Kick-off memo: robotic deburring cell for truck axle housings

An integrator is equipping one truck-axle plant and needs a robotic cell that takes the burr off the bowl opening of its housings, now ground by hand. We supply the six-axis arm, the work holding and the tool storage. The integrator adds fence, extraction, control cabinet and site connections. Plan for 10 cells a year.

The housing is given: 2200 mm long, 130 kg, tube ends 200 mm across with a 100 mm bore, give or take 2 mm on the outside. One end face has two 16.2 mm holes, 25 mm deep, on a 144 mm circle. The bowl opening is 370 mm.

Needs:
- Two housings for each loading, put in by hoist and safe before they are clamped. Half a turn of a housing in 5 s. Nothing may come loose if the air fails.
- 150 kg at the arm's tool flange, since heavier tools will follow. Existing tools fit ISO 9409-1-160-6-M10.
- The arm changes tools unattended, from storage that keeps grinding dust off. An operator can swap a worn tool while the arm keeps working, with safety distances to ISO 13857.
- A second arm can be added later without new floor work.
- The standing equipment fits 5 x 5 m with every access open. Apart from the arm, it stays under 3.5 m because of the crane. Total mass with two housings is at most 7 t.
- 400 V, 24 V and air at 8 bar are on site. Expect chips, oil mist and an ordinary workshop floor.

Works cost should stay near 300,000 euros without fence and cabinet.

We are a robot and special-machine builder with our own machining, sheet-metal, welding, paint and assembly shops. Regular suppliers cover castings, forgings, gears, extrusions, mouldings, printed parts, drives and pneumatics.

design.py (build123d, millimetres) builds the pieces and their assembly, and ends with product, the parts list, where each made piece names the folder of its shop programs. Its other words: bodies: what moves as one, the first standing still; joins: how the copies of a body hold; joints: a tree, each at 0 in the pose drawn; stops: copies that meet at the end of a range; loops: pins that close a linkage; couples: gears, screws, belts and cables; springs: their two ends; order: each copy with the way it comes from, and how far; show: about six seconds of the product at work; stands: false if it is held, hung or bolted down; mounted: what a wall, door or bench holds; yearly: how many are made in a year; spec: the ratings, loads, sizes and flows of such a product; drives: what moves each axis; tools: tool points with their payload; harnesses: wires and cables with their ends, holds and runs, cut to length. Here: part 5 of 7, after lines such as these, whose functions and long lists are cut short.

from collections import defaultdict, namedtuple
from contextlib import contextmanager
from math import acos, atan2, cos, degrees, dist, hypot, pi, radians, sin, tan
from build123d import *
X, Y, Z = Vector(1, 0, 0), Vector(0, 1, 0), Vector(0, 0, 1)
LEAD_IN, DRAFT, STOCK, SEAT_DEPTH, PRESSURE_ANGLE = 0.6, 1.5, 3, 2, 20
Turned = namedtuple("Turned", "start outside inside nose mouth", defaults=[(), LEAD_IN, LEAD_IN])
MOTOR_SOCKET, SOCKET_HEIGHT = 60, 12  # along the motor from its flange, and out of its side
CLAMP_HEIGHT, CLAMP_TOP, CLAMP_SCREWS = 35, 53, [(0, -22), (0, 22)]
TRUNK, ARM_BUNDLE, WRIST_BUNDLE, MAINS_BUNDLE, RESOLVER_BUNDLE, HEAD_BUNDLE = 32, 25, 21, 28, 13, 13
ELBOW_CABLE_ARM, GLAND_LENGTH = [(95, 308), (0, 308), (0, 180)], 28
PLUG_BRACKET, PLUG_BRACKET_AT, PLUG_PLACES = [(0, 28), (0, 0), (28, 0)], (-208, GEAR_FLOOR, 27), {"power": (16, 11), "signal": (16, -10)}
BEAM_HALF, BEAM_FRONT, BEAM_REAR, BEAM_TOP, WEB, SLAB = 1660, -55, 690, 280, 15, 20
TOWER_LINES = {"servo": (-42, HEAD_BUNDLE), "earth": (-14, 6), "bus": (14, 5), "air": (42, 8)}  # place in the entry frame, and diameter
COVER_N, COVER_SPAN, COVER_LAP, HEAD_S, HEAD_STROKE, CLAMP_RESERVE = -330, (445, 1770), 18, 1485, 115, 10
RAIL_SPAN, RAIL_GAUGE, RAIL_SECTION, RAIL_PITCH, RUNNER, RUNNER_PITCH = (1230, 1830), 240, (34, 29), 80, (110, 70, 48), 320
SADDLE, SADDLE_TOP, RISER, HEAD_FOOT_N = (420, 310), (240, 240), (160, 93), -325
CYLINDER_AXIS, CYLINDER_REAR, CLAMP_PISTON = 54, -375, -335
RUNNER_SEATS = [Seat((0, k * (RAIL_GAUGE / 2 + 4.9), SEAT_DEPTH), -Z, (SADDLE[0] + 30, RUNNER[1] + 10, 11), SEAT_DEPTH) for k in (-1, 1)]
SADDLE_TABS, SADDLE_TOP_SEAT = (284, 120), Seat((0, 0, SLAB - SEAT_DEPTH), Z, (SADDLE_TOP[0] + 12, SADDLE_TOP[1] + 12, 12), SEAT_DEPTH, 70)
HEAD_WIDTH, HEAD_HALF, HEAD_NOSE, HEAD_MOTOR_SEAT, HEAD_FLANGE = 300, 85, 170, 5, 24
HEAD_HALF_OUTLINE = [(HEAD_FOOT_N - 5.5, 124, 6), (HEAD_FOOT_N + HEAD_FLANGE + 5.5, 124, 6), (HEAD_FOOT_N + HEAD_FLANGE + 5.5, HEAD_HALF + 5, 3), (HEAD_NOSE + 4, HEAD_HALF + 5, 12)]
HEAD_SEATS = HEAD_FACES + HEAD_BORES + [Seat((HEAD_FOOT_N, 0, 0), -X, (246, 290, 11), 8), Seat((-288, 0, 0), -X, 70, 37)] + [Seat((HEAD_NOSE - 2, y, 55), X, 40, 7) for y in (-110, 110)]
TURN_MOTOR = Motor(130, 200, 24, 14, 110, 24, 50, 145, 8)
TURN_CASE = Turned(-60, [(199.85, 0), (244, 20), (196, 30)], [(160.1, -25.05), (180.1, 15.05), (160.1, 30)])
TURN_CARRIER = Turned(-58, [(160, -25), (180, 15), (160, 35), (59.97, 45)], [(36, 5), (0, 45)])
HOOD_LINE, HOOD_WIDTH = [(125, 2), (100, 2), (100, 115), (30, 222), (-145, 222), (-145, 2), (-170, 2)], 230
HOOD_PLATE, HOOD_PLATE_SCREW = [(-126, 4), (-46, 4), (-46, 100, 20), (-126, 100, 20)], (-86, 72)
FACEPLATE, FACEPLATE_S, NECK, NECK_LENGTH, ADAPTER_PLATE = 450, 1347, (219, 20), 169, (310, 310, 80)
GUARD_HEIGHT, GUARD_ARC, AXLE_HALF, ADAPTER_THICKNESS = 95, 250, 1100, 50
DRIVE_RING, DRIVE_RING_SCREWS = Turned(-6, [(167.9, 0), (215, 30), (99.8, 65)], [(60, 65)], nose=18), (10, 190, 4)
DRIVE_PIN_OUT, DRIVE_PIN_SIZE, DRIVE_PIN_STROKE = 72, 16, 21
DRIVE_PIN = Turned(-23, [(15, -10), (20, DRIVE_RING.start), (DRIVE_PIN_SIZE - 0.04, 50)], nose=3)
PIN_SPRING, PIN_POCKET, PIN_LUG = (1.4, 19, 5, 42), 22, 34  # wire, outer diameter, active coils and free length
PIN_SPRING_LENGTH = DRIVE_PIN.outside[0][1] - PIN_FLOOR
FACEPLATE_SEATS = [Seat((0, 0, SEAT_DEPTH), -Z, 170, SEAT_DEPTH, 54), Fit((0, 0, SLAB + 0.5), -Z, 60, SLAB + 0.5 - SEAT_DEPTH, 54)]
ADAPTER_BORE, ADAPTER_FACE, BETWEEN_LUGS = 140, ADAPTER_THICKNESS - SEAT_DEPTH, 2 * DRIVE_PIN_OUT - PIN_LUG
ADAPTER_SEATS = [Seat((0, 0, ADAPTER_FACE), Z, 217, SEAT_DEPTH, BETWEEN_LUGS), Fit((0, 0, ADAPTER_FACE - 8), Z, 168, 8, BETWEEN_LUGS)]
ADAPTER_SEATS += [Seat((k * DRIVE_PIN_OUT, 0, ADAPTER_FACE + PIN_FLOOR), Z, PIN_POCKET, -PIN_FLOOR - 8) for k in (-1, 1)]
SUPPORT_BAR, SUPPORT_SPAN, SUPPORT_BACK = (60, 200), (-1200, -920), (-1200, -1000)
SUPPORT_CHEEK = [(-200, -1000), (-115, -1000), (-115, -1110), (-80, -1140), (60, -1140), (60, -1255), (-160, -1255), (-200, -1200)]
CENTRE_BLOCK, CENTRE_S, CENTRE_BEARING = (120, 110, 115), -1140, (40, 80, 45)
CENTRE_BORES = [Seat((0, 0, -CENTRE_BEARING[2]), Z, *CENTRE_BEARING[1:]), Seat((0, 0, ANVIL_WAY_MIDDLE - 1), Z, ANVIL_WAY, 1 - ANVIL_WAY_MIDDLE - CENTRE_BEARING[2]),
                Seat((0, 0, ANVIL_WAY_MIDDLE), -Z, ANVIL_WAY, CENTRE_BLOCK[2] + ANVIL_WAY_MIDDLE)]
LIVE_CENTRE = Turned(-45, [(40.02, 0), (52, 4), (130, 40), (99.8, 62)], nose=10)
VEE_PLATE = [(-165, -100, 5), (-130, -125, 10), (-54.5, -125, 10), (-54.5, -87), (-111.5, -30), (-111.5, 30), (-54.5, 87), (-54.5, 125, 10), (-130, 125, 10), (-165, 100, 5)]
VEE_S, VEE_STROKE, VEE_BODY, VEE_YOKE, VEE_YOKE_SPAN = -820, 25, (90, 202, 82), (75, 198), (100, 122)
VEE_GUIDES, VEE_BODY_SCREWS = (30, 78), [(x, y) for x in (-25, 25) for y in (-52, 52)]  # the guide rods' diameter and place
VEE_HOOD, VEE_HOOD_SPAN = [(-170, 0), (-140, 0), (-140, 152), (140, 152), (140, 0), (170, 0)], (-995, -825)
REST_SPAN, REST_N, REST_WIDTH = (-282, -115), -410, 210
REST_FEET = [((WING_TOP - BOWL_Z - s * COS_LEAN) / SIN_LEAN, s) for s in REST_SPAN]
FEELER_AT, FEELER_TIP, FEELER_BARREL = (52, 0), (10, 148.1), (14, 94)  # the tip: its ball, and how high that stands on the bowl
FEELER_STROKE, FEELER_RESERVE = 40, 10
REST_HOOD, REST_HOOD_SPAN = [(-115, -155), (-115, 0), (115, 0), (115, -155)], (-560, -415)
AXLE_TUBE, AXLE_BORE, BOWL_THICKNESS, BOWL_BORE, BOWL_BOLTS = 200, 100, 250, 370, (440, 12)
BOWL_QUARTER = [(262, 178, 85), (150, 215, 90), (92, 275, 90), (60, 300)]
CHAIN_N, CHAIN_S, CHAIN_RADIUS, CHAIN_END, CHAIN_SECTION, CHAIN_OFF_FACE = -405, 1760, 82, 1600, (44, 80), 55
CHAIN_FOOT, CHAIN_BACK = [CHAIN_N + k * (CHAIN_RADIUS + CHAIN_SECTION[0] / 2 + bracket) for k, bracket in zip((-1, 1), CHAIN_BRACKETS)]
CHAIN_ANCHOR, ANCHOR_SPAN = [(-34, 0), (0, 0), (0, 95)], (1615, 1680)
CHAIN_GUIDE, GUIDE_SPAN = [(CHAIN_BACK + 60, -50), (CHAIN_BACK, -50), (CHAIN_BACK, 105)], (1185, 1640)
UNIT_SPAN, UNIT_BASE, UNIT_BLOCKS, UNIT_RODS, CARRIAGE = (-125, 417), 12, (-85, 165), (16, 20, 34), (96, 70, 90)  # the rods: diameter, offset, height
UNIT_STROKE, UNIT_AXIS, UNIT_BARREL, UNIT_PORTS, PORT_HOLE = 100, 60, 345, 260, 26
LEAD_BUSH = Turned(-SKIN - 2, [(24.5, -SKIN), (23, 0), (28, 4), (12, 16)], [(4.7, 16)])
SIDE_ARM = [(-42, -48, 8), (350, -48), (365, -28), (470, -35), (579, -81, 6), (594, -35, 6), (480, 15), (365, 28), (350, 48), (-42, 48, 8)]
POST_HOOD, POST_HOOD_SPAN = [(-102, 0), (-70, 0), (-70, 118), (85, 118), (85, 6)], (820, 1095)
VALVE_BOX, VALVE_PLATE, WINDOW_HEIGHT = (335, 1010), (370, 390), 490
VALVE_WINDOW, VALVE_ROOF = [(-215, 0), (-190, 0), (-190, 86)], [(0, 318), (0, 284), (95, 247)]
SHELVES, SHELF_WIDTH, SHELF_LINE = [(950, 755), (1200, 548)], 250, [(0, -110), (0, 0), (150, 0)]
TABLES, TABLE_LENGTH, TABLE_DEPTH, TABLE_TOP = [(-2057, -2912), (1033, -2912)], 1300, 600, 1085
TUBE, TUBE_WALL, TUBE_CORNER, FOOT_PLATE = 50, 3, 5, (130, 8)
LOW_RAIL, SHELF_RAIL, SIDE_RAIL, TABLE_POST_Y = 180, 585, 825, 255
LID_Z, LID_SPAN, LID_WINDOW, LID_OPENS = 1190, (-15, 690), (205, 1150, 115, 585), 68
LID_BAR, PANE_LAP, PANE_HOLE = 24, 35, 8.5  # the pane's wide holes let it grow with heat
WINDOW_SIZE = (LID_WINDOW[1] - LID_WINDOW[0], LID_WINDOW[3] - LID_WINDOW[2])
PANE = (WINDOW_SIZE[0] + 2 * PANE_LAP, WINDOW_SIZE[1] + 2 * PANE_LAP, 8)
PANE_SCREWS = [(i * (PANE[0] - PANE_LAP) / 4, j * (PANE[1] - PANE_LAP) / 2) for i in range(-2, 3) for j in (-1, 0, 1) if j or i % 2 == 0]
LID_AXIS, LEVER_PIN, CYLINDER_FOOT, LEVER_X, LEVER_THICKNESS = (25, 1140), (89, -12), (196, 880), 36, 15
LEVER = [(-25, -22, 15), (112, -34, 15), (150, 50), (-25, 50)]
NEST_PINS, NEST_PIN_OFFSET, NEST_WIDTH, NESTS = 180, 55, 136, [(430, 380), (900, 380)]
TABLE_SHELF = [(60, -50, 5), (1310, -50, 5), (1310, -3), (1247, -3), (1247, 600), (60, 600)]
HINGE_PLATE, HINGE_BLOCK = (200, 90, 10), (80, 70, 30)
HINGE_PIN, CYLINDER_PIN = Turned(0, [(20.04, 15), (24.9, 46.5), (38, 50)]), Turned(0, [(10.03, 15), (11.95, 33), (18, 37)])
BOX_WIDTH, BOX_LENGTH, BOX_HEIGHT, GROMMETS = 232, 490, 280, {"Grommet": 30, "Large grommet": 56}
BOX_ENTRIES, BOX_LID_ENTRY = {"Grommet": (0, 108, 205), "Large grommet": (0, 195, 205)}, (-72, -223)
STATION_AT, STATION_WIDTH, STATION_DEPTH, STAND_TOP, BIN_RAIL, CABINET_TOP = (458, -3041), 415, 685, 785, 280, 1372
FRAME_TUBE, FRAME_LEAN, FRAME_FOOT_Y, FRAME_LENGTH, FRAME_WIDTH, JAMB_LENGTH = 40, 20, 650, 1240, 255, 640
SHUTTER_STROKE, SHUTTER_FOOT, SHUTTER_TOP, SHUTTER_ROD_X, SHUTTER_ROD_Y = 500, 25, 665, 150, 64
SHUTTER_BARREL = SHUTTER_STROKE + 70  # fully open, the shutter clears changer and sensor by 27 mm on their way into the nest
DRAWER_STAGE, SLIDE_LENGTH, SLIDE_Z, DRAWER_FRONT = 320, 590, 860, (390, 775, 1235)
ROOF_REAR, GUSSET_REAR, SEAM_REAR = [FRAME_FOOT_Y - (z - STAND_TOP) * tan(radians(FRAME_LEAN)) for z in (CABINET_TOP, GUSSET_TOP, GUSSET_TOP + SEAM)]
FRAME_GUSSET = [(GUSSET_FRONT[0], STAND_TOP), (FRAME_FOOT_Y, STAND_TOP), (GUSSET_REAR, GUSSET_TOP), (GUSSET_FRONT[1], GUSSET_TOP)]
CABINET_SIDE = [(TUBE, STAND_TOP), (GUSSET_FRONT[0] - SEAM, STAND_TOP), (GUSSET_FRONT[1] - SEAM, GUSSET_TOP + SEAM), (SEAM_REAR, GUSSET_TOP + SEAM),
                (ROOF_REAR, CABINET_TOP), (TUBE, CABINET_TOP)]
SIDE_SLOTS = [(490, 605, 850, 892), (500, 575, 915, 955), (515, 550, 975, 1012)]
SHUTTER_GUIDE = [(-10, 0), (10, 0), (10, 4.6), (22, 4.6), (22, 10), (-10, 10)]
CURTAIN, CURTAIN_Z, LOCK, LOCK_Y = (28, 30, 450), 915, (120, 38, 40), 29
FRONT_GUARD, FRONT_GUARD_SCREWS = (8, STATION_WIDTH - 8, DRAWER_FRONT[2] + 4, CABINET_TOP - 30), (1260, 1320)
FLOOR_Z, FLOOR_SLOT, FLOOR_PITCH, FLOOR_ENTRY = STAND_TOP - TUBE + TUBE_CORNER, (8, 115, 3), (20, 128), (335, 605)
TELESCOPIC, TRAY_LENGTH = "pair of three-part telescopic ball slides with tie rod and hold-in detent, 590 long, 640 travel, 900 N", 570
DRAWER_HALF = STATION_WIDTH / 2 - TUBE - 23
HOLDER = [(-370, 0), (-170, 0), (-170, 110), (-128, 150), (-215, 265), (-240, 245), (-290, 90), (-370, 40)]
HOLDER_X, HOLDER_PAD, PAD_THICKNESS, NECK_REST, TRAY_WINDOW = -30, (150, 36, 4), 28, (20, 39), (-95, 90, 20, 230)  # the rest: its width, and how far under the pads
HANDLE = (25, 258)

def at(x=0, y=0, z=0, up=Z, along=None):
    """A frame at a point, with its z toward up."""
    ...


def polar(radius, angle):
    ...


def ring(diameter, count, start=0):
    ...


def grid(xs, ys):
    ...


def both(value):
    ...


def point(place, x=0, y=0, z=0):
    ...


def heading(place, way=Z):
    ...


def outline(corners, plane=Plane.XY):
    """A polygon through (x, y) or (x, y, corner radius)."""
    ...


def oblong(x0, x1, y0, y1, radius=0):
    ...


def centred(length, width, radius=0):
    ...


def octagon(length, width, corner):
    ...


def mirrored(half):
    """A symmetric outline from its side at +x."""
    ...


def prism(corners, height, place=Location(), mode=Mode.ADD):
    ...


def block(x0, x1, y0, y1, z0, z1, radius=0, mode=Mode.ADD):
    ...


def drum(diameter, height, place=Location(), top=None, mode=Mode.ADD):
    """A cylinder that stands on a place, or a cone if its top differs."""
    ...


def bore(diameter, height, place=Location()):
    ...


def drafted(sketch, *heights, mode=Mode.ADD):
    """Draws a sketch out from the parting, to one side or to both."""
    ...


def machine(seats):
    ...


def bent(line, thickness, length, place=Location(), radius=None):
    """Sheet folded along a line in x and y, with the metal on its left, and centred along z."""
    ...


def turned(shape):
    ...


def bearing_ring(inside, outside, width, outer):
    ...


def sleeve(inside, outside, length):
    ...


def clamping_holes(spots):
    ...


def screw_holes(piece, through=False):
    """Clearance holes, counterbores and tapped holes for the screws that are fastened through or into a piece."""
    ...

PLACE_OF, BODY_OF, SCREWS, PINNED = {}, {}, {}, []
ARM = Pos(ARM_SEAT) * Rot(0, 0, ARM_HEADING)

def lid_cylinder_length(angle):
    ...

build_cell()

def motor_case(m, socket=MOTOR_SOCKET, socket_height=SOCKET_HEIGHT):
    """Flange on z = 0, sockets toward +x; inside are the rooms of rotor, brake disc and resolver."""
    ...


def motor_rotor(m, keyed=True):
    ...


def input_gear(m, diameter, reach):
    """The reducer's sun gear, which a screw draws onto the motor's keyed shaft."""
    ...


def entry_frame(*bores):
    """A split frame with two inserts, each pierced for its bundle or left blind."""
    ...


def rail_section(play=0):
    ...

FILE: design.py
def make_profile_rail():
    with BuildPart() as piece:
        prism(rail_section(), RAIL_SPAN[1] - RAIL_SPAN[0], at(RAIL_SPAN[0], up=X))
        screw_holes("Profile rail")
    return piece.part


def make_runner_block():
    with BuildPart() as piece:
        prism(centred(*RUNNER[:2]), RUNNER[2] - 8, Pos(0, 0, 8))
        prism(rail_section(0.04), RUNNER[0], at(-RUNNER[0] / 2, up=X), Mode.SUBTRACT)
        screw_holes("Runner block")
    return piece.part


def barrel_room(piston, rod, z0, stroke, z1):
    """The bore of an air cylinder, whose piston is 20 thick, and the way of its rod."""
    bore(piston + 0.1, stroke + 20, Pos(0, 0, z0))
    bore(rod + 0.1, z1 - z0, Pos(0, 0, z0))


def piston_rod(piston, rod, z0, z1):
    drum(piston, 20, Pos(0, 0, z0))
    drum(rod, z1 - z0, Pos(0, 0, z0))


def make_clamp_cylinder():
    with BuildPart() as piece:
        block(-47, 47, -47, 47, CYLINDER_REAR, -60, 10)
        for z in (CYLINDER_REAR, -100):
            block(-80, 80, -CYLINDER_AXIS, 12 - CYLINDER_AXIS, z, z + 40)
        barrel_room(80, 25, CLAMP_PISTON - CLAMP_RESERVE, HEAD_STROKE + CLAMP_RESERVE, -60)
        screw_holes("Clamp cylinder")
    return piece.part


def make_clamp_cylinder_rod():
    with BuildPart() as piece:
        piston_rod(80, 25, CLAMP_PISTON, -12)
        block(-78, 78, -15, 15, -15, 0)
        screw_holes("Clamp cylinder rod")
    return piece.part


def saddle_blank():
    with BuildPart() as blank:
        prism(centred(*SADDLE, 10), SLAB)
    return blank.part


def make_saddle():
    with BuildPart() as piece:
        add(saddle_blank())
        machine(RUNNER_SEATS)
        clamping_holes(grid((-150, 0, 150), both(55)))
        screw_holes("Saddle", through=True)
    return piece.part


def make_saddle_riser():
    with BuildPart() as piece:
        block(*both(RISER[0] / 2), 0, RISER[1], 0, SLAB)
    return piece.part


def saddle_top_blank():
    with BuildPart() as blank:
        prism(centred(*SADDLE_TOP, 10), SLAB)
        prism(centred(*SADDLE_TABS, 10), SLAB)
        bore(80, SLAB)
    return blank.part


def make_saddle_top():
    with BuildPart() as piece:
        add(saddle_top_blank())
        machine([SADDLE_TOP_SEAT])
        clamping_holes(grid(both(SADDLE_TABS[0] / 2 - 7), both(40)))
        screw_holes("Saddle top", through=True)
    return piece.part


# ---- Positioner heads, from the middle of the head


def head_skin():
    with BuildPart() as skin:
        drafted(outline(HEAD_HALF_OUTLINE + [(n, -s, r) for n, s, r in reversed(HEAD_HALF_OUTLINE)], Plane.XZ), *both(HEAD_WIDTH / 2))
    return skin.part


def head_core():
    with BuildPart() as core:
        block(-160, 145, -132, 132, -68, 20, 20)
        bore(244, 100, Pos(0, 0, -70))
        block(-70, 70, -140, 140, -70, 30, mode=Mode.SUBTRACT)
        block(-290, -135, -132, 132, -68, 68, 20)
        block(-160, 145, -132, 132, HEAD_MOTOR_SEAT + STOCK, 68, 20)
        block(-135, 88, -95, 95, 60, 160, 20)
        drum(102, 60, Pos(0, 0, -30))
        drum(192, 140, Pos(0, 0, -160))
    return core.part


def make_head_housing():
    with BuildPart() as piece:
        add(head_skin())
        add(head_core(), mode=Mode.SUBTRACT)
        machine(HEAD_SEATS)
        screw_holes("Head housing")
    return piece.part


def make_turn_motor():
    with BuildPart() as piece:
        motor_case(TURN_MOTOR, socket=35)
        screw_holes("Turn motor")
    return piece.part


def make_turn_motor_rotor():
    with BuildPart() as piece:
        motor_rotor(TURN_MOTOR)
        screw_holes("Turn motor rotor")
    return piece.part


def make_turn_reducer_case():
    with BuildPart() as piece:
        turned(TURN_CASE)
        screw_holes("Turn reducer case")
    return piece.part


def make_turn_reducer_carrier():
    with BuildPart() as piece:
        turned(TURN_CARRIER)
        screw_holes("Turn reducer carrier")
    return piece.part


def make_turn_reducer_input_gear():
    with BuildPart() as piece:
        input_gear(TURN_MOTOR, diameter=34, reach=90)
        screw_holes("Turn reducer input gear")
    return piece.part


def make_motor_hood():
    with BuildPart() as piece:
        bent(HOOD_LINE, 2, HOOD_WIDTH)
        screw_holes("Motor hood", through=True)
    return piece.part


def make_motor_hood_side():
    with BuildPart() as piece:
        prism(HOOD_LINE[1:-1], 2)
        screw_holes("Motor hood side", through=True)
    return piece.part


def make_hood_plate():
    with BuildPart() as piece:
        prism(HOOD_PLATE, 2)
        screw_holes("Hood plate", through=True)
    return piece.part


def make_lifting_eye():
    with BuildPart() as piece:
        drum(12, 20, Pos(0, 0, -20))
        drum(30, 12, top=22)
        with Locations(at(0, 0, 36, up=Y)):
            Torus(24, 6)
    return piece.part


def faceplate_blank():
    with BuildPart() as blank:
        sleeve(FACEPLATE_SEATS[0].cored, FACEPLATE, SLAB)
    return blank.part


def make_faceplate():
    with BuildPart() as piece:
        add(faceplate_blank())
        machine(FACEPLATE_SEATS)
        screw_holes("Faceplate", through=True)
    return piece.part


def make_adapter_neck():
    with BuildPart() as piece:
        drum(NECK[0], NECK_LENGTH)
        bore(NECK[0] - 2 * NECK[1], NECK_LENGTH)
    return piece.part


def adapter_plate_blank():
    with BuildPart() as blank:
        prism(octagon(*ADAPTER_PLATE), ADAPTER_THICKNESS)
        with BuildSketch() as opening:
            Circle(ADAPTER_BORE / 2)
            with Locations(*grid(both(DRIVE_PIN_OUT), [0])):
                Circle(PIN_LUG / 2, mode=Mode.SUBTRACT)
            fillet([corner for corner in opening.vertices() if abs(corner.Y) > 1], 5)
        extrude(amount=ADAPTER_THICKNESS, mode=Mode.SUBTRACT)
    return blank.part


def make_adapter_plate():
    """Two lugs in its bore hold the pockets of the drive pins' springs; the faceplate's screws are reached between them."""
    with BuildPart() as piece:
        add(adapter_plate_blank())
        machine(ADAPTER_SEATS)
        screw_holes("Adapter plate", through=True)
    return piece.part


def make_drive_ring():
    """Its spigot centres the axle tube, its two pins turn it."""
    with BuildPart() as piece:
        turned(DRIVE_RING)
        for x in both(DRIVE_PIN_OUT):
            bore(DRIVE_PIN_SIZE, DRIVE_RING.outside[1][1] - DRIVE_RING.start, Pos(x, 0, DRIVE_RING.start))
        screw_holes("Drive ring")
    return piece.part


def make_drive_pin():
    """Hardened and ground, and greased in its reamed hole; pushed right back, it lies under the ring's face."""
    with BuildPart() as piece:
        turned(DRIVE_PIN)
    return piece.part


def make_pin_spring():
    wire, outer, *_ = PIN_SPRING
    with BuildPart() as piece:
        sleeve(outer - 2 * wire, outer, PIN_SPRING_LENGTH)
    return piece.part


def make_guard_ring():
    with BuildPart() as piece:
        drum(FACEPLATE, 3)
        bore(350, 3)
        screw_holes("Guard ring", through=True)
    return piece.part


def make_guard_band():
    with BuildPart() as piece:
        revolve(outline(oblong(FACEPLATE / 2 - 3, FACEPLATE / 2, 0, GUARD_HEIGHT), Plane.XZ), Axis.Z, GUARD_ARC)
    return piece.part


# ---- Lower supports, rests and workpieces


def make_support_bar():
    with BuildPart() as piece:
        prism(centred(*SUPPORT_BAR), SUPPORT_SPAN[1] - SUPPORT_SPAN[0])
        screw_holes("Support bar")
    return piece.part


def make_support_back():
    with BuildPart() as piece:
        block(*SUPPORT_BACK, *both(SUPPORT_BAR[1] / 2 + 5), 0, SLAB)
        screw_holes("Support back", through=True)
    return piece.part


def make_support_cheek():
    with BuildPart() as piece:
        prism(SUPPORT_CHEEK, WEB)
        screw_holes("Support cheek", through=True)
    return piece.part


def make_centre_block():
    """Bored through: an anvil backs the bearing's inner ring from below while the live centre is pressed in, and chips fall out."""
    with BuildPart() as piece:
        prism(centred(*CENTRE_BLOCK[:2]), CENTRE_BLOCK[2], Pos(0, 0, -CENTRE_BLOCK[2]))
        machine(CENTRE_BORES)
        screw_holes("Centre block")
    return piece.part


def make_centre_bearing_outer_ring():
    with BuildPart() as piece:
        bearing_ring(*CENTRE_BEARING, outer=True)
    return piece.part


def make_centre_bearing_inner_ring():
    with BuildPart() as piece:
        bearing_ring(*CENTRE_BEARING, outer=False)
    return piece.part


def make_live_centre():
    with BuildPart() as piece:
        turned(LIVE_CENTRE)
    return piece.part


def make_loading_vee():
    """Advanced, it bears the axle tube on the centre line with 2.5 kN; a tube 2 mm off size and 1 mm out of true then lies 16 mm off at its top,
    within the drive ring's cone. Once the head has closed it goes back, and the tube turns 17 mm clear."""
    with BuildPart() as piece:
        prism(VEE_PLATE, WEB)
        screw_holes("Loading vee", through=True)
    return piece.part


def make_vee_cylinder():
    with BuildPart() as piece:
        prism(centred(*VEE_BODY[:2], 5), VEE_BODY[2])
        barrel_room(80, 25, 12, VEE_STROKE, VEE_BODY[2])
        for y in both(VEE_GUIDES[1]):
            bore(VEE_GUIDES[0] + 0.1, VEE_BODY[2], Pos(0, y))
        screw_holes("Vee cylinder")
    return piece.part


def make_vee_cylinder_rod():
    with BuildPart() as piece:
        piston_rod(80, 25, 12, VEE_YOKE_SPAN[0])
        for y in both(VEE_GUIDES[1]):
            drum(VEE_GUIDES[0], VEE_YOKE_SPAN[0], Pos(0, y, 2))
        block(*both(VEE_YOKE[0] / 2), *both(VEE_YOKE[1] / 2), *VEE_YOKE_SPAN)
        for spot in VEE_BODY_SCREWS:
            bore(18, VEE_YOKE_SPAN[1], Pos(*spot))
        screw_holes("Vee cylinder rod")
    return piece.part


def make_vee_hood():
    with BuildPart() as piece:
        bent(VEE_HOOD, 2, VEE_HOOD_SPAN[1] - VEE_HOOD_SPAN[0])
        screw_holes("Vee hood", through=True)
    return piece.part


def make_rest_cheek():
    with BuildPart() as piece:
        prism([REST_FEET[1], REST_FEET[0], (REST_N, REST_SPAN[0]), (REST_N, REST_SPAN[1])], 6)
    return piece.part


def make_rest_cover():
    with BuildPart() as piece:
        bent([(REST_N, REST_SPAN[0]), (REST_N, REST_SPAN[1]), (int(REST_FEET[1][0]) + 12, REST_SPAN[1])], 5, REST_WIDTH)
        screw_holes("Rest cover", through=True)
    return piece.part


def make_rest_hood():
    with BuildPart() as piece:
        bent(REST_HOOD, 2, REST_HOOD_SPAN[1] - REST_HOOD_SPAN[0])
        screw_holes("Rest hood", through=True)
    return piece.part


def make_rest_sensor_head():
    with BuildPart() as piece:
        block(-65, 65, -70, 70, 0, 10, 8)
        block(-45, 25, -45, 45, 10, 70, 6)
        block(-5, 10, -115, 115, 40, 114, 4)
        for y in (-100, 70):
            block(-70, -48, y, y + 30, 30, 110, 4)
        block(-70, -40, -100, 100, 30, 55, 4)
        floor, top = FEELER_BARREL
        drum(24, top, Pos(*FEELER_AT))
        bore(16.1, FEELER_STROKE + FEELER_RESERVE + 20, Pos(*FEELER_AT, floor))
        bore(8.1, top, Pos(*FEELER_AT, floor))
        screw_holes("Rest sensor head")
    return piece.part


def make_feeler_rod():
    """A loaded bowl stops the plunger on its first switch; with no part it runs past. The second switch reports it back, and only then does the spindle run.
    While the drive pins seek their holes, it presses on the bowl's flat side and keeps that square to it."""
    with BuildPart() as piece:
        ball, height = FEELER_TIP
        piston_rod(16, 8, FEELER_BARREL[0] + FEELER_STROKE, height)
        with Locations((0, 0, height)):
            Sphere(ball / 2)
    return piece.part


def make_axle_housing():
    with BuildPart() as piece:
        prism(mirrored([(c[0], -c[1], *c[2:]) for c in reversed(BOWL_QUARTER)] + BOWL_QUARTER), BOWL_THICKNESS, at(0, BOWL_THICKNESS / 2, up=-Y))
        drum(AXLE_TUBE, 2 * AXLE_HALF, Pos(0, 0, -AXLE_HALF))
        for side in both(1):
            with BuildSketch(Plane.XY.offset(side * 255)):
                RectangleRounded(235, BOWL_THICKNESS - 1, 20)
            with BuildSketch(Plane.XY.offset(side * 400)):
                RectangleRounded(AXLE_TUBE - 4, AXLE_TUBE - 4, AXLE_TUBE / 2 - 4)
            loft()
        bore(AXLE_BORE, 2 * AXLE_HALF, Pos(0, 0, -AXLE_HALF))
        bore(BOWL_BORE, BOWL_THICKNESS - 20, at(0, -BOWL_THICKNESS / 2, up=Y))
        for x, z in ring(*BOWL_BOLTS):
            bore(14, 25, at(x, -BOWL_THICKNESS / 2, z, up=Y))
        for x in both(DRIVE_PIN_OUT):
            bore(DRIVE_PIN_SIZE + 0.2, 25, Pos(x, 0, AXLE_HALF - 25))
    return piece.part


# ---- Cable chains and what stands on the tower's face


def chain_band(height, width, mode):
    def side(radius):
        return [(radius, CHAIN_END - CHAIN_S), *[polar(radius / cos(pi / 12), a) for a in range(15, 180, 30)], (-radius, CHAIN_END - CHAIN_S)]
    prism(side(CHAIN_RADIUS + height / 2) + side(CHAIN_RADIUS - height / 2)[::-1], width, Pos(0, 0, -width / 2), mode)


def make_cable_chain():
    """The fixed end and the bend."""
    with BuildPart() as piece:
        chain_band(*CHAIN_SECTION, Mode.ADD)
        block(CHAIN_FOOT - CHAIN_N, -CHAIN_RADIUS, CHAIN_END - CHAIN_S, ANCHOR_SPAN[1] - CHAIN_S, *both(CHAIN_SECTION[1] / 2))
        chain_band(CHAIN_SECTION[0] - 16, CHAIN_SECTION[1] - 16, Mode.SUBTRACT)
        block(0, 2 * CHAIN_RADIUS, CHAIN_END - CHAIN_S, -30, *both(CHAIN_SECTION[1]), mode=Mode.SUBTRACT)
        screw_holes("Cable chain")
    return piece.part


def make_chain_end():
    """The chain's moving end."""
    with BuildPart() as piece:
        (height, width), foot = CHAIN_SECTION, CHAIN_END - CHAIN_S
        block(CHAIN_RADIUS - height / 2, CHAIN_BACK - CHAIN_N, foot, -10, *both(width / 2 + 4))
        block(0, CHAIN_RADIUS + height / 2 + 0.3, foot + 14, 0, *both(width / 2 + 0.3), mode=Mode.SUBTRACT)
        chain_band(height - 16, width - 16, Mode.SUBTRACT)
        screw_holes("Chain end")
    return piece.part


def make_chain_anchor():
    with BuildPart() as piece:
        bent(CHAIN_ANCHOR, 3, ANCHOR_SPAN[1] - ANCHOR_SPAN[0])
        screw_holes("Chain anchor", through=True)
    return piece.part


def chain_guide(line, hand):
    """Carries the chain's moving end; only a tab reaches over to the head's side."""
    bent(line[::-1], 3, GUIDE_SPAN[1] - GUIDE_SPAN[0], Pos(0, 0, hand * sum(GUIDE_SPAN) / 2))
    for span in ((GUIDE_SPAN[0], HEAD_S - 60), (HEAD_S + 60, GUIDE_SPAN[1])):
        block(CHAIN_BACK - 5, CHAIN_BACK + 70, -60, 8, *sorted(hand * s for s in span), mode=Mode.SUBTRACT)


def make_chain_guide():
    with BuildPart() as piece:
        chain_guide(CHAIN_GUIDE, -1)
        screw_holes("Chain guide", through=True)
    return piece.part


def make_chain_cover():
    with BuildPart() as piece:
        chain_guide(CHAIN_GUIDE + [(CHAIN_BACK - 205, CHAIN_GUIDE[-1][1])], 1)
        block(CHAIN_BACK - 210, CHAIN_BACK + 5, 96, 110, CHAIN_END, GUIDE_SPAN[1], mode=Mode.SUBTRACT)
        screw_holes("Chain cover", through=True)
    return piece.part


def make_linear_unit():
    with BuildPart() as piece:
        block(*UNIT_SPAN, *both(CARRIAGE[1] / 2), 0, UNIT_BASE, 4)
        for x in UNIT_BLOCKS:
            block(x, x + 20, *both(CARRIAGE[1] / 2), 0, CARRIAGE[2] - 6)
        for y in both(UNIT_RODS[1]):
            drum(UNIT_RODS[0], UNIT_BLOCKS[1] - UNIT_BLOCKS[0], at(UNIT_BLOCKS[0], y, UNIT_RODS[2], up=X))
        drum(14, 45, at(-CARRIAGE[0] / 2, 0, UNIT_AXIS, up=-X))
        block(UNIT_BLOCKS[1], UNIT_BARREL, -23, 23, 0, UNIT_AXIS + 23)
        bore(32.1, UNIT_STROKE + 20, at(UNIT_BLOCKS[1] + 30, 0, UNIT_AXIS, up=X))
        bore(12.1, 30, at(UNIT_BLOCKS[1], 0, UNIT_AXIS, up=X))
        screw_holes("Linear unit")
    return piece.part


def make_linear_unit_carriage():
    with BuildPart() as piece:
        block(*both(CARRIAGE[0] / 2), *both(CARRIAGE[1] / 2), UNIT_BASE + 2, CARRIAGE[2], 3)
        for y in both(UNIT_RODS[1]):
            bore(UNIT_RODS[0] + 0.04, CARRIAGE[0], at(-CARRIAGE[0] / 2, y, UNIT_RODS[2], up=X))
        drum(12, UNIT_BLOCKS[1] + 30, at(0, 0, UNIT_AXIS, up=X))
        drum(32, 20, at(UNIT_BLOCKS[1] + 30, 0, UNIT_AXIS, up=X))
        screw_holes("Linear unit carriage")
    return piece.part


def make_lead_bush():
    with BuildPart() as piece:
        turned(LEAD_BUSH)
    return piece.part


def make_side_arm():
    """Holds a sensor beside the axle tube."""
    with BuildPart() as piece:
        prism(SIDE_ARM, SLAB)
        screw_holes("Side arm", through=True)
    return piece.part


def make_tube_sensor():
    with BuildPart() as piece:
        block(-32, 32, -18, 18, 0, 55, 5)
        screw_holes("Tube sensor")
    return piece.part


def make_post_hood():
    with BuildPart() as piece:
        bent(POST_HOOD, 2, POST_HOOD_SPAN[1] - POST_HOOD_SPAN[0])
        screw_holes("Post hood", through=True)
    return piece.part


def make_post_hood_end():
    with BuildPart() as piece:
        prism([(POST_HOOD[1][0], POST_HOOD[4][1]), POST_HOOD[4], (*POST_HOOD[3], 2), (*POST_HOOD[2], 2)], 2)
    return piece.part


def make_valve_plate():
    with BuildPart() as piece:
        prism(centred(*VALVE_PLATE, 5), 3)
        screw_holes("Valve plate", through=True)
    return piece.part


def make_valve_window():
    with BuildPart() as piece:
        bent(mirrored(VALVE_WINDOW), 3, WINDOW_HEIGHT, radius=4)
        screw_holes("Valve window", through=True)
    return piece.part


def make_valve_roof():
    with BuildPart() as piece:
        bent(VALVE_ROOF, 2, -2 * VALVE_WINDOW[0][0])
        screw_holes("Valve roof", through=True)
    return piece.part


def make_valve_terminal():
    with BuildPart() as piece:
        block(-65, 65, -175, 175, 0, 4, 5)
        block(-60, 60, -158, 158, 0, 35)
        block(-60, 60, 70, 158, 35, 68, 5)
        for k in range(8):
            block(-55, 55, -152 + 27 * k, -129 + 27 * k, 35, 62)
        screw_holes("Valve terminal")
    return piece.part


def make_oiler():
    with BuildPart() as piece:
        block(-50, 50, -150, 150, 0, 4, 5)
        block(-52, 52, -105, 125, 0, 95, 8)
        block(-58, 58, -160, -128, 0, 150)
        block(-55, 55, -157, -128, 6, 147, mode=Mode.SUBTRACT)
        screw_holes("Oiler")
    return piece.part


def make_shelf_bracket():
    with BuildPart() as piece:
        bent(SHELF_LINE[::-1], 3, SHELF_WIDTH)
        screw_holes("Shelf bracket", through=True)
    return piece.part


def make_shelf_gusset():
    with BuildPart() as piece:
        prism([(3, -105), (140, -12), (140, -3), (9, -3), (3, -9)], 3)
    return piece.part


def make_dressing_pad():
    with BuildPart() as piece:
        prism(centred(SHELF_WIDTH, 145, 5), 28)
        for x in both(58):
            prism(centred(80, 120, 4), 4, Pos(x, 0, 24), Mode.SUBTRACT)
        screw_holes("Dressing pad")
    return piece.part


def make_button_box():
    with BuildPart() as piece:
        block(-62, 62, -37, 37, 0, 55, 8)
        for x in both(17):
            drum(30, 12, Pos(x, 0, 55))
        screw_holes("Button box")
    return piece.part


def make_tool_gauge():
    with BuildPart() as piece:
        block(-55, 55, -40, 40, 0, 4, 6)
        block(-26, 26, -38, 38, 0, 95, 6)
        drum(84, 70, at(-35, 0, 115, up=X))
        block(-12, 12, -45, 45, 105, 160, mode=Mode.SUBTRACT)
        screw_holes("Tool gauge")
    return piece.part


def make_touch_probe():
    with BuildPart() as piece:
        block(-42, 42, -22, 22, 0, 4, 6)
        drum(52, 90)
        drum(30, 30, Pos(0, 0, 90), top=14)
        drum(8, 130, Pos(0, 0, 120))
        screw_holes("Touch probe")
    return piece.part


def make_cable_entry_frame():
    with BuildPart() as piece:
        entry_frame(0, HEAD_BUNDLE)
        screw_holes("Cable entry frame")
    return piece.part


def make_tower_entry_frame():
    with BuildPart() as piece:
        block(-30, 30, -73, 73, 0, 16, 5)
        for y, diameter in TOWER_LINES.values():
            prism(centred(40, 24), 5, Pos(0, y, 11), Mode.SUBTRACT)
            bore(diameter, 16, Pos(0, y))
        screw_holes("Tower entry frame")
    return piece.part


def make_hose_comb():
    with BuildPart() as piece:
        block(-48, 48, -9, 9, 0, 16)
        for x in (-21, -7, 7, 21):
            bore(8, 18, at(x, -9, 13, up=Y))
        screw_holes("Hose comb")
    return piece.part


# ---- Tool tables, from the front left corner on the floor


def square_tube(length, size=TUBE):
    prism(centred(size, size, TUBE_CORNER), length)
    prism(centred(size - 2 * TUBE_WALL, size - 2 * TUBE_WALL, TUBE_CORNER - TUBE_WALL), length, mode=Mode.SUBTRACT)


def tube_section(size=TUBE):
    return {"type": "box", "w": size, "h": size, "wall": TUBE_WALL, "r": TUBE_CORNER}


def make_foot_plate():
    """Reaches inward from its leg, with two holes for floor anchors."""
    with BuildPart() as piece:
        block(-TUBE / 2 - 3, FOOT_PLATE[0] - TUBE / 2, -TUBE / 2 - 3, FOOT_PLATE[0] - TUBE / 2, 0, FOOT_PLATE[1], 10)
        for spot in ((75, 5), (5, 75)):
            bore(13, FOOT_PLATE[1], Pos(*spot))
    return piece.part


def make_table_leg():
    with BuildPart() as piece:
        square_tube(TABLE_TOP - FOOT_PLATE[1])
    return piece.part


def make_table_long_rail():
    with BuildPart() as piece:
        square_tube(TABLE_LENGTH - 2 * TUBE)
    return piece.part


def make_table_shelf_rail():
    with BuildPart() as piece:
        square_tube(TABLE_LENGTH - 2 * TUBE)
        screw_holes("Table shelf rail")
    return piece.part


def make_table_top_rail():
    with BuildPart() as piece:
        square_tube(TABLE_LENGTH - 2 * TUBE)
        screw_holes("Table top rail")
    return piece.part


def make_table_cross_rail():
    with BuildPart() as piece:
        square_tube(TABLE_DEPTH - 2 * TUBE)
    return piece.part


def make_table_post():
    with BuildPart() as piece:
        square_tube(TABLE_TOP - SIDE_RAIL - TUBE / 2)
    return piece.part


def make_nest_rail():
    with BuildPart() as piece:
        square_tube(TABLE_DEPTH - TABLE_POST_Y - 1.5 * TUBE)
        screw_holes("Nest rail")
    return piece.part


def make_table_shelf():
    with BuildPart() as piece:
        prism(TABLE_SHELF, 8)
        screw_holes("Table shelf", through=True)
    return piece.part


def make_nest_plate():
    """Two forks, open to the rear, in which the spare tools hang."""
    with BuildPart() as piece:
        block(0, TABLE_LENGTH, TABLE_POST_Y - TUBE / 2, TABLE_DEPTH, 0, 15, 5)
        block(150, TABLE_LENGTH - 150, 475, TABLE_DEPTH + 40, 0, 15, 30, Mode.SUBTRACT)
        for x, y in NESTS:
            block(x - NEST_WIDTH / 2, x + NEST_WIDTH / 2, y - NEST_WIDTH / 2, TABLE_DEPTH, 0, 15, 60, Mode.SUBTRACT)
            for dx in both(NEST_PINS / 2):
                bore(10, 15, Pos(x + dx, y - NEST_PIN_OFFSET))
        screw_holes("Nest plate", through=True)
    return piece.part


def make_nest_pin():
    with BuildPart() as piece:
        drum(10, 30)
    return piece.part


def make_hinge_plate():
    with BuildPart() as piece:
        block(0, HINGE_PLATE[0], *both(HINGE_PLATE[1] / 2), 0, HINGE_PLATE[2], 5)
        screw_holes("Hinge plate", through=True)
    return piece.part


def make_hinge_block():
    with BuildPart() as piece:
        block(*both(HINGE_BLOCK[0] / 2), -45, HINGE_BLOCK[1] - 45, *both(HINGE_BLOCK[2] / 2))
        bore(25, HINGE_BLOCK[2], Pos(0, 0, -HINGE_BLOCK[2] / 2))
        screw_holes("Hinge block")
    return piece.part


def make_hinge_pin():
    with BuildPart() as piece:
        turned(HINGE_PIN)
    return piece.part


def make_cylinder_pin():
    with BuildPart() as piece:
        turned(CYLINDER_PIN)
    return piece.part

def make_lid_lever():
    with BuildPart() as piece:
        prism(LEVER, LEVER_THICKNESS)
        bore(20, LEVER_THICKNESS)
        bore(10, LEVER_THICKNESS, Pos(*LEVER_PIN))
        screw_holes("Lid lever", through=True)
    return piece.part


def make_cylinder_lug():
    with BuildPart() as piece:
        prism(mirrored([(28, SIDE_RAIL + TUBE / 2 - CYLINDER_FOOT[1]), (16, 16, 12)]), LEVER_THICKNESS)
        bore(10, LEVER_THICKNESS)
    return piece.part


def make_lid_cylinder():
    with BuildPart() as piece:
        block(-20, 20, -20, 20, 32, 212, 6)
        for z in (30, 187):
            block(-22.5, 22.5, -22.5, 22.5, z, z + 26, 5)
        prism(oblong(-13, 13, -13, 40, 12), 16, at(-8, up=X))
        bore(12, 16, at(-8, up=X))
        barrel_room(32, 12, 65, lid_cylinder_length(LID_OPENS) - lid_cylinder_length(0), 213)
    return piece.part


def make_lid_cylinder_rod():
    with BuildPart() as piece:
        piston_rod(32, 12, 65, lid_cylinder_length(0) - 9)
        drum(28, 16, at(-8, 0, lid_cylinder_length(0), up=X))
        bore(12, 16, at(-8, 0, lid_cylinder_length(0), up=X))
    return piece.part


def make_lid():
    with BuildPart() as piece:
        block(10, TABLE_LENGTH + 20, *LID_SPAN, 0, 10, 5)
        x0, x1, y0, y1 = LID_WINDOW
        for span in ((x0, (x0 + x1 - LID_BAR) / 2), ((x0 + x1 + LID_BAR) / 2, x1)):
            block(*span, y0, y1, 0, 10, 6, Mode.SUBTRACT)
        screw_holes("Lid", through=True)
    return piece.part


def make_lid_pane():
    with BuildPart() as piece:
        prism(centred(*PANE), 5)
        for spot in PANE_SCREWS:
            bore(PANE_HOLE, 5, Pos(*spot))
    return piece.part


def make_pane_frame():
    """Bears the pane all round and under the lid's bar, so that it sags 0.4 mm"""
    with BuildPart() as piece:
        prism(centred(*PANE), 3)
        for side in both(1):
            block(*sorted((side * LID_BAR / 2, side * WINDOW_SIZE[0] / 2)), *both(WINDOW_SIZE[1] / 2), 0, 3, 6, Mode.SUBTRACT)
        screw_holes("Pane frame", through=True)
    return piece.part


def grommet(diameter):
    turned(Turned(-2, [(diameter + 3, 0), (diameter, 2), (diameter + 8, 4)], [(diameter - 5, 4)]))


def make_grommet():
    with BuildPart() as piece:
        grommet(GROMMETS["Grommet"])
    return piece.part


def make_large_grommet():
    with BuildPart() as piece:
        grommet(GROMMETS["Large grommet"])
    return piece.part


def make_valve_box():
    with BuildPart() as piece:
        bent([(22, BOX_HEIGHT), (0, BOX_HEIGHT), (0, 0), (BOX_WIDTH, 0)], 2, BOX_LENGTH)
        for name, spot in BOX_ENTRIES.items():
            bore(GROMMETS[name], 2, at(*spot, up=X))
        screw_holes("Valve box", through=True)
    return piece.part


def make_valve_box_back():
    with BuildPart() as piece:
        bent([(BOX_WIDTH, 2), (BOX_WIDTH, BOX_HEIGHT), (BOX_WIDTH - 22, BOX_HEIGHT)], 2, BOX_LENGTH)
        screw_holes("Valve box back", through=True)
    return piece.part


def make_valve_box_end():
    with BuildPart() as piece:
        block(0, BOX_WIDTH, 0, BOX_HEIGHT, 0, 2, 4)
    return piece.part


def make_valve_box_lid():
    with BuildPart() as piece:
        prism(centred(BOX_WIDTH, BOX_LENGTH + 4, 3), 2)
        bore(GROMMETS["Grommet"], 2, Pos(*BOX_LID_ENTRY))
        screw_holes("Valve box lid", through=True)
    return piece.part


# ---- Drawer station, from the front left corner on the floor


def make_station_leg():
    with BuildPart() as piece:
        square_tube(STAND_TOP - FOOT_PLATE[1])
    return piece.part


def make_station_post():
    with BuildPart() as piece:
        square_tube(CABINET_TOP - FOOT_PLATE[1])
        screw_holes("Station post")
    return piece.part


def make_station_side_rail():
    with BuildPart() as piece:
        square_tube(STATION_DEPTH - 2 * TUBE)
    return piece.part


def make_station_cross_rail():
    with BuildPart() as piece:
        square_tube(STATION_WIDTH - 2 * TUBE)
    return piece.part


def make_station_lock_rail():
    with BuildPart() as piece:
        square_tube(STATION_WIDTH - 2 * TUBE)
        screw_holes("Station lock rail")
    return piece.part


def make_tube_plug():
    with BuildPart() as piece:
        prism(centred(TUBE, TUBE, TUBE_CORNER), 5)
        prism(centred(TUBE - 2 * TUBE_WALL, TUBE - 2 * TUBE_WALL, TUBE_CORNER - TUBE_WALL), 14, Pos(0, 0, -14))
    return piece.part


def make_station_apron():
    with BuildPart() as piece:
        block(TUBE, STATION_WIDTH - TUBE, 640, STAND_TOP - TUBE, 0, 3)
    return piece.part


def make_front_guard():
    """Shuts the opening over the drawer's front down to 4 mm; the tool passes under it."""
    with BuildPart() as piece:
        block(*FRONT_GUARD, 0, 6, 5)
        screw_holes("Front guard", through=True)
    return piece.part


def make_cabinet_floor():
    """Chips fall through to the bin; the 8 mm slots lie 97 mm under the bur, where ISO 13857 asks for 20."""
    with BuildPart() as piece:
        block(TUBE, STATION_WIDTH - TUBE, TUBE, STATION_DEPTH - TUBE, 0, 2)
        with BuildSketch():
            with Locations((STATION_WIDTH / 2, TUBE + 2 * FLOOR_PITCH[1] + 10)):
                with GridLocations(*FLOOR_PITCH, 14, 4):
                    RectangleRounded(*FLOOR_SLOT)
        extrude(amount=2, mode=Mode.SUBTRACT)
        bore(GROMMETS["Grommet"], 2, Pos(*FLOOR_ENTRY))
    return piece.part


def make_bin_shelf():
    with BuildPart() as piece:
        block(8, STATION_WIDTH - 8, TUBE + 2, STATION_DEPTH - TUBE - 2, 0, 3)
    return piece.part


def make_chip_bin():
    with BuildPart() as piece:
        prism(centred(300, 560, 12), 320)
        prism(centred(312, 572, 16), 20, Pos(0, 0, 300))
        prism(centred(294, 554, 9), 320, Pos(0, 0, 3), Mode.SUBTRACT)
    return piece.part


def make_cabinet_side():
    with BuildPart() as piece:
        prism(CABINET_SIDE, 3)
        screw_holes("Cabinet side", through=True)
    return piece.part


def make_frame_gusset():
    with BuildPart() as piece:
        prism(FRAME_GUSSET, 5)
        for slot in SIDE_SLOTS:
            block(*slot, 0, 5, 16, Mode.SUBTRACT)
    return piece.part


def make_cabinet_roof():
    with BuildPart() as piece:
        block(9, STATION_WIDTH - 9, TUBE, int(ROOF_REAR) - 2, 0, 3)
    return piece.part


def leaning_tube(length):
    square_tube(length + FRAME_TUBE, FRAME_TUBE)
    split(bisect_by=Plane(Pos(0, -FRAME_TUBE / 2, FRAME_TUBE) * Rot(-FRAME_LEAN, 0, 0)))


def make_frame_upright():
    with BuildPart() as piece:
        leaning_tube(FRAME_LENGTH)
        screw_holes("Frame upright")
    return piece.part


def make_frame_jamb():
    with BuildPart() as piece:
        leaning_tube(JAMB_LENGTH)
        screw_holes("Frame jamb")
    return piece.part


def make_frame_sill():
    with BuildPart() as piece:
        square_tube(STATION_WIDTH - 2 * FRAME_TUBE, FRAME_TUBE)  # shuts the frame under the shutter, which laps it
        screw_holes("Frame sill")
    return piece.part


def make_frame_lintel():
    with BuildPart() as piece:
        square_tube(STATION_WIDTH - 2 * FRAME_TUBE, FRAME_TUBE)
    return piece.part


def make_frame_stay():
    with BuildPart() as piece:
        square_tube(FRAME_LENGTH - JAMB_LENGTH, FRAME_TUBE)
    return piece.part


def make_frame_head():
    with BuildPart() as piece:
        square_tube(FRAME_WIDTH, FRAME_TUBE)
    return piece.part


def make_shutter_guide():
    with BuildPart() as piece:
        prism(SHUTTER_GUIDE, 600, Pos(0, 0, -300))
        screw_holes("Shutter guide")
    return piece.part


def make_shutter():
    """Shuts the arm's side of the cabinet while the drawer is out."""
    with BuildPart() as piece:
        bent([(80, SHUTTER_FOOT), (43.8, SHUTTER_FOOT), (43.8, SHUTTER_TOP)], 3, STATION_WIDTH - 49, Pos(0, 0, STATION_WIDTH / 2))
        for span in ((0, SHUTTER_ROD_X - 50), (SHUTTER_ROD_X + 50, STATION_WIDTH)):
            block(0, 80, 0, SHUTTER_FOOT + 7, *span, mode=Mode.SUBTRACT)
        screw_holes("Shutter", through=True)
    return piece.part


def make_cylinder_plate():
    with BuildPart() as piece:
        block(-30, 30, 0, SHUTTER_ROD_Y + 22, 0, 8, 6)
        screw_holes("Cylinder plate", through=True)
    return piece.part


def make_shutter_cylinder():
    with BuildPart() as piece:
        turned(Turned(0, [(32, 30), (28, SHUTTER_BARREL - 30), (32, SHUTTER_BARREL)]))
        barrel_room(25, 12, 25, SHUTTER_STROKE, SHUTTER_BARREL)
        screw_holes("Shutter cylinder")
    return piece.part


def make_shutter_cylinder_rod():
    with BuildPart() as piece:
        piston_rod(25, 12, 25 + SHUTTER_STROKE, FRAME_LENGTH + FRAME_TUBE - SHUTTER_FOOT)
        screw_holes("Shutter cylinder rod")
    return piece.part


def make_reflector():
    with BuildPart() as piece:
        block(-44, 44, -14, 14, 0, 6, 6)
        screw_holes("Reflector")
    return piece.part


def make_safety_switch():
    with BuildPart() as piece:
        block(-44, 44, -14, 14, 0, 22, 6)
        drum(15, 60, at(-104, 0, 11, up=X))
        screw_holes("Safety switch")
    return piece.part


def make_curtain_sender():
    with BuildPart() as piece:
        prism(centred(CURTAIN[0], CURTAIN[2], 3), CURTAIN[1])
        screw_holes("Curtain sender")
    return piece.part


def make_curtain_receiver():
    """The curtain covers the cabinet's mouth, and with it the slot over the shut drawer's front."""
    with BuildPart() as piece:
        prism(centred(CURTAIN[0], CURTAIN[2], 3), CURTAIN[1])
        screw_holes("Curtain receiver")
    return piece.part


def make_drawer_lock():
    with BuildPart() as piece:
        prism(centred(*LOCK[:2], 4), LOCK[2])
        block(-11, 11, -LOCK[1] / 2, 9, LOCK[2] / 2 - 3, LOCK[2] / 2 + 3, mode=Mode.SUBTRACT)
        screw_holes("Drawer lock")
    return piece.part


def make_lock_tongue():
    with BuildPart() as piece:
        prism(centred(56, 24, 3), 4)
        block(-10, 10, -2, 2, 0, 34)
        block(-5, 5, -2, 2, 20, 29, mode=Mode.SUBTRACT)
        screw_holes("Lock tongue")
    return piece.part


def make_shutter_switch():
    """It senses the shutter's lower edge."""
    with BuildPart() as piece:
        prism(centred(60, 30, 3), 18)
        screw_holes("Shutter switch")
    return piece.part


def make_slide_wall():
    with BuildPart() as piece:
        block(TUBE + 5, SLIDE_LENGTH, STAND_TOP, SLIDE_Z + 45, 0, 8)
        screw_holes("Slide wall", through=True)
    return piece.part


def slide_member(x0, x1, half, mode=Mode.ADD):
    block(x0, x1, -half, half, 0, SLIDE_LENGTH, mode=mode)


def slide_slot(x0, x1):
    block(x0, x1, -4.1, 4.1, 20, DRAWER_STAGE + 40, mode=Mode.SUBTRACT)


def make_slide_outer_rail():
    with BuildPart() as piece:
        slide_member(0, 20, 40)
        slide_member(3, 18, 24, Mode.SUBTRACT)
        slide_member(18, 20, 20, Mode.SUBTRACT)
        slide_slot(0, 3)
        screw_holes("Slide outer rail")
    return piece.part


def make_slide_middle_rail():
    with BuildPart() as piece:
        slide_member(3.05, 17.95, 23.95)
        slide_member(7, 16, 17, Mode.SUBTRACT)
        slide_member(16, 18, 12, Mode.SUBTRACT)
        slide_slot(4.5, 7)
        block(0.5, 3.5, -4, 4, 20, 40)
        bore(10, 4, at(3.5, 0, 10, up=X))
    return piece.part


def make_slide_inner_rail():
    with BuildPart() as piece:
        slide_member(7.05, 15.95, 16.95)
        slide_member(15, 23, 10)
        block(5, 8, -4, 4, 20, 40)
        block(0, 25, -20, 20, 0, SLIDE_LENGTH - TRAY_LENGTH, mode=Mode.SUBTRACT)
        screw_holes("Slide inner rail")
    return piece.part


def make_slide_tie_rod():
    with BuildPart() as piece:
        drum(10, STATION_WIDTH - 2 * TUBE - 7, at(3.5, 0, 10, up=X))
    return piece.part


def make_drawer_tray():
    with BuildPart() as piece:
        bent(mirrored([(DRAWER_HALF, -15), (DRAWER_HALF, 22)]), 3, TRAY_LENGTH)
        prism(oblong(*TRAY_WINDOW, 15), 3, at(0, 22, up=-Y), Mode.SUBTRACT)  # the spindle reaches through it
        screw_holes("Drawer tray", through=True)
    return piece.part


def make_drawer_front():
    with BuildPart() as piece:
        bent(mirrored([(DRAWER_FRONT[0] / 2, 22), (DRAWER_FRONT[0] / 2, 0)])[::-1], 3, DRAWER_FRONT[2] - DRAWER_FRONT[1])
        screw_holes("Drawer front", through=True)
    return piece.part


def make_drawer_face():
    with BuildPart() as piece:
        prism(centred(DRAWER_FRONT[0], DRAWER_FRONT[2] - DRAWER_FRONT[1], 3), 3)
        screw_holes("Drawer face", through=True)
    return piece.part


def make_tool_holder_cheek():
    with BuildPart() as piece:
        prism(HOLDER, 8)
        screw_holes("Tool holder cheek", through=True)
    return piece.part


def make_tool_holder_pad():
    with BuildPart() as piece:
        prism(centred(*HOLDER_PAD), PAD_THICKNESS)
        bore(10, 17, at(NEST_PIN_OFFSET, HOLDER_PAD[1] / 2, PAD_THICKNESS / 2, up=-Y))
        screw_holes("Tool holder pad")
    return piece.part


def make_neck_rest():
    with BuildPart() as piece:
        prism(centred(NECK_REST[0], NEST_WIDTH), 8)
    return piece.part


def make_handle_post():
    with BuildPart() as piece:
        prism([(-32, 0), (32, 0), (32, 10), (18, 14), (18, 80, 17), (-18, 80, 17), (-18, 14), (-32, 10)], 26, at(-13, up=X))
        bore(24.92, 20, at(-13, 0, 61, up=X))
        screw_holes("Handle post")
    return piece.part


def make_handle_bar():
    with BuildPart() as piece:
        drum(HANDLE[0], HANDLE[1])
    return piece.part


# ---- Wiring. The controller stands in a cabinet of its own, with a fuse or breaker for each rail; its stop buttons and the doors
# of the fence round the cell cut the drives and the air, and let the brakes close.
# 400 V three-phase: one drive unit in the cabinet for each motor, 3 to 30 A, by the power socket (arm) or an unbroken cable (positioners).
#   Each motor has its earth core and a plug for 600 V or more; the arm's base casting and each half of the tower have an earth terminal of their own,
#   and a strap leads on from the base to its connector plate. Each resolver shares a metal plug with its motor's thermistor; the shell carries the screen.
# 24 V, 2.6 A: by the power socket to the brake release board, whose six outputs lift the arm's brakes; its keys are outside, on the hatch.
# 24 V, 0.3 A: by the arm's panel socket to the measuring board, which reads the six resolvers and thermistors and answers on a serial pair.
#   A winding that is too hot stops its drive; the positioners' thermistors go straight to their drive units.
# 24 V, 0.4 A each, with the field bus: to the tower's bus modules (valves, buttons, gauges, sensors, switches of clamp and feeler), to the
#   valve terminals (switches of vees, side arms, lids and shutter), and to the air panel's module, which switches the spindle valve and leads on to force sensor, changer and camera.
# 24 V, 1 A, from the safety controller: light curtain, drawer lock, shutter switch and light barrier answer it on two channels each.
#   With the shutter up, a broken curtain or an unlocked drawer cuts the drives and the air.
# Air at 8 bar to the arm's inlet and the air panel. The filter regulator feeds the spindle's valve, and the precision regulator its centring and the changer's lock; both lines go
#   through the arm to the wrist outlet, by a jumper to the rotary union, and through the changer to the spindle. The turbine's line is 12 x 9 from the inlet on, and brings it 6 bar.
# Air at 8 bar to the regulators of tower and tables, from them at 6 bar to the valve terminals, and on to the cylinders and oilers.
# Over axes 1 and 4 the cores, torsion cables and hoses lie unbound in their sleeve and pass acetal liners; the trunk lies in a half coil round axis 1.
# At the elbow's fork an in-line push-in distributor parts the turbine's air into four 6 x 4 hoses, which bear the twist of axis 4; the wrist outlet gathers them again.

HOSE_BORES, SPINDLE_HOSE = {4: 2.5, 6: 4, 8: 6, 12: 9}, 12
PHASES = (("U", "black"), ("V", "brown"), ("W", "grey"), ("PE", "green-yellow"))
RESOLVER_CORES = (("EXC+", "white"), ("EXC-", "brown"), ("SIN+", "green"), ("SIN-", "yellow"), ("COS+", "grey"), ("COS-", "pink"), ("TEMP+", "blue"), ("TEMP-", "red"))
MOTOR_WIRES = {1: (4, 12), 2: (10, 30), 3: (4, 12), 4: (0.75, 5), 5: (0.75, 4), 6: (0.75, 3)}  # mm2, amps
PTFE_ABOVE = 25  # amps; such cores have the insulation that bears more heat
SENSOR_CORES = (("+24V_IO", "brown"), ("B", "white"), ("0V_IO", "blue"), ("A", "black"))
SAFETY_CORES = {1: ("+24V_SAFE", "brown"), 2: ("OSSD2", "white"), 3: ("0V_SAFE", "blue"), 4: ("OSSD1", "black"), 5: ("UNLOCK", "grey")}  # pins after IEC 60947-5-2
WRIST_PLUGS = {"power": "Mini-Fit 2x3", "signal": "M8 8"}


def end(copy, by, place, **more):
    return {"on": copy, "by": by, "at": point(place), "out": heading(place), "row": heading(place, X), **more}


def motor_plugs(label, copy, size, socket=MOTOR_SOCKET, **more):
    """A 630 V power plug for phases, earth and brake, and a signal plug for the resolver."""
    plugs = {f"motor{label}": f"M{size.plug} 6", f"resolver{label}": "M23 12"}
    return {name: end(copy, plugs[name], PLACE_OF[copy] * at(size.flats / 2 + SOCKET_HEIGHT, y, socket, up=X), **more) for name, y in zip(plugs, size.sockets)}


def bracket_plug(name, way, mates):
    return end("Plug bracket-1", WRIST_PLUGS[name], PLACE_OF["Plug bracket-1"] * at(0, *PLUG_PLACES[name], up=way, along=Z), mates=mates)


def resolver_cable(first, last, label, pins=(1, 1)):
    return {"kind": "8x0.14 screened robot cable, four thin-walled twisted pairs", "d": 4.2, "from": first, "to": last,
            "cores": [[f"{net}{label}", str(pins[0] + k), str(pins[1] + k), colour, 0.05] for k, (net, colour) in enumerate(RESOLVER_CORES)]}


def breakout(frame, x, y, z, way):
    return {"at": point(frame, x, y, z), "along": heading(frame, way)}


def held_by(copy):
    seat = (0, 0, GLAND_LENGTH - 10, Z) if "gland" in copy else (0, 0, CLAMP_HEIGHT, X)
    return {"by": copy, **breakout(PLACE_OF[copy], *seat)}


def run(first, length, last, frame=ARM, *spots, cover="orange sleeve"):
    return {"via": [first, length, *[point(frame, *spot) for spot in spots], last], **({"cover": cover} if cover else {})}
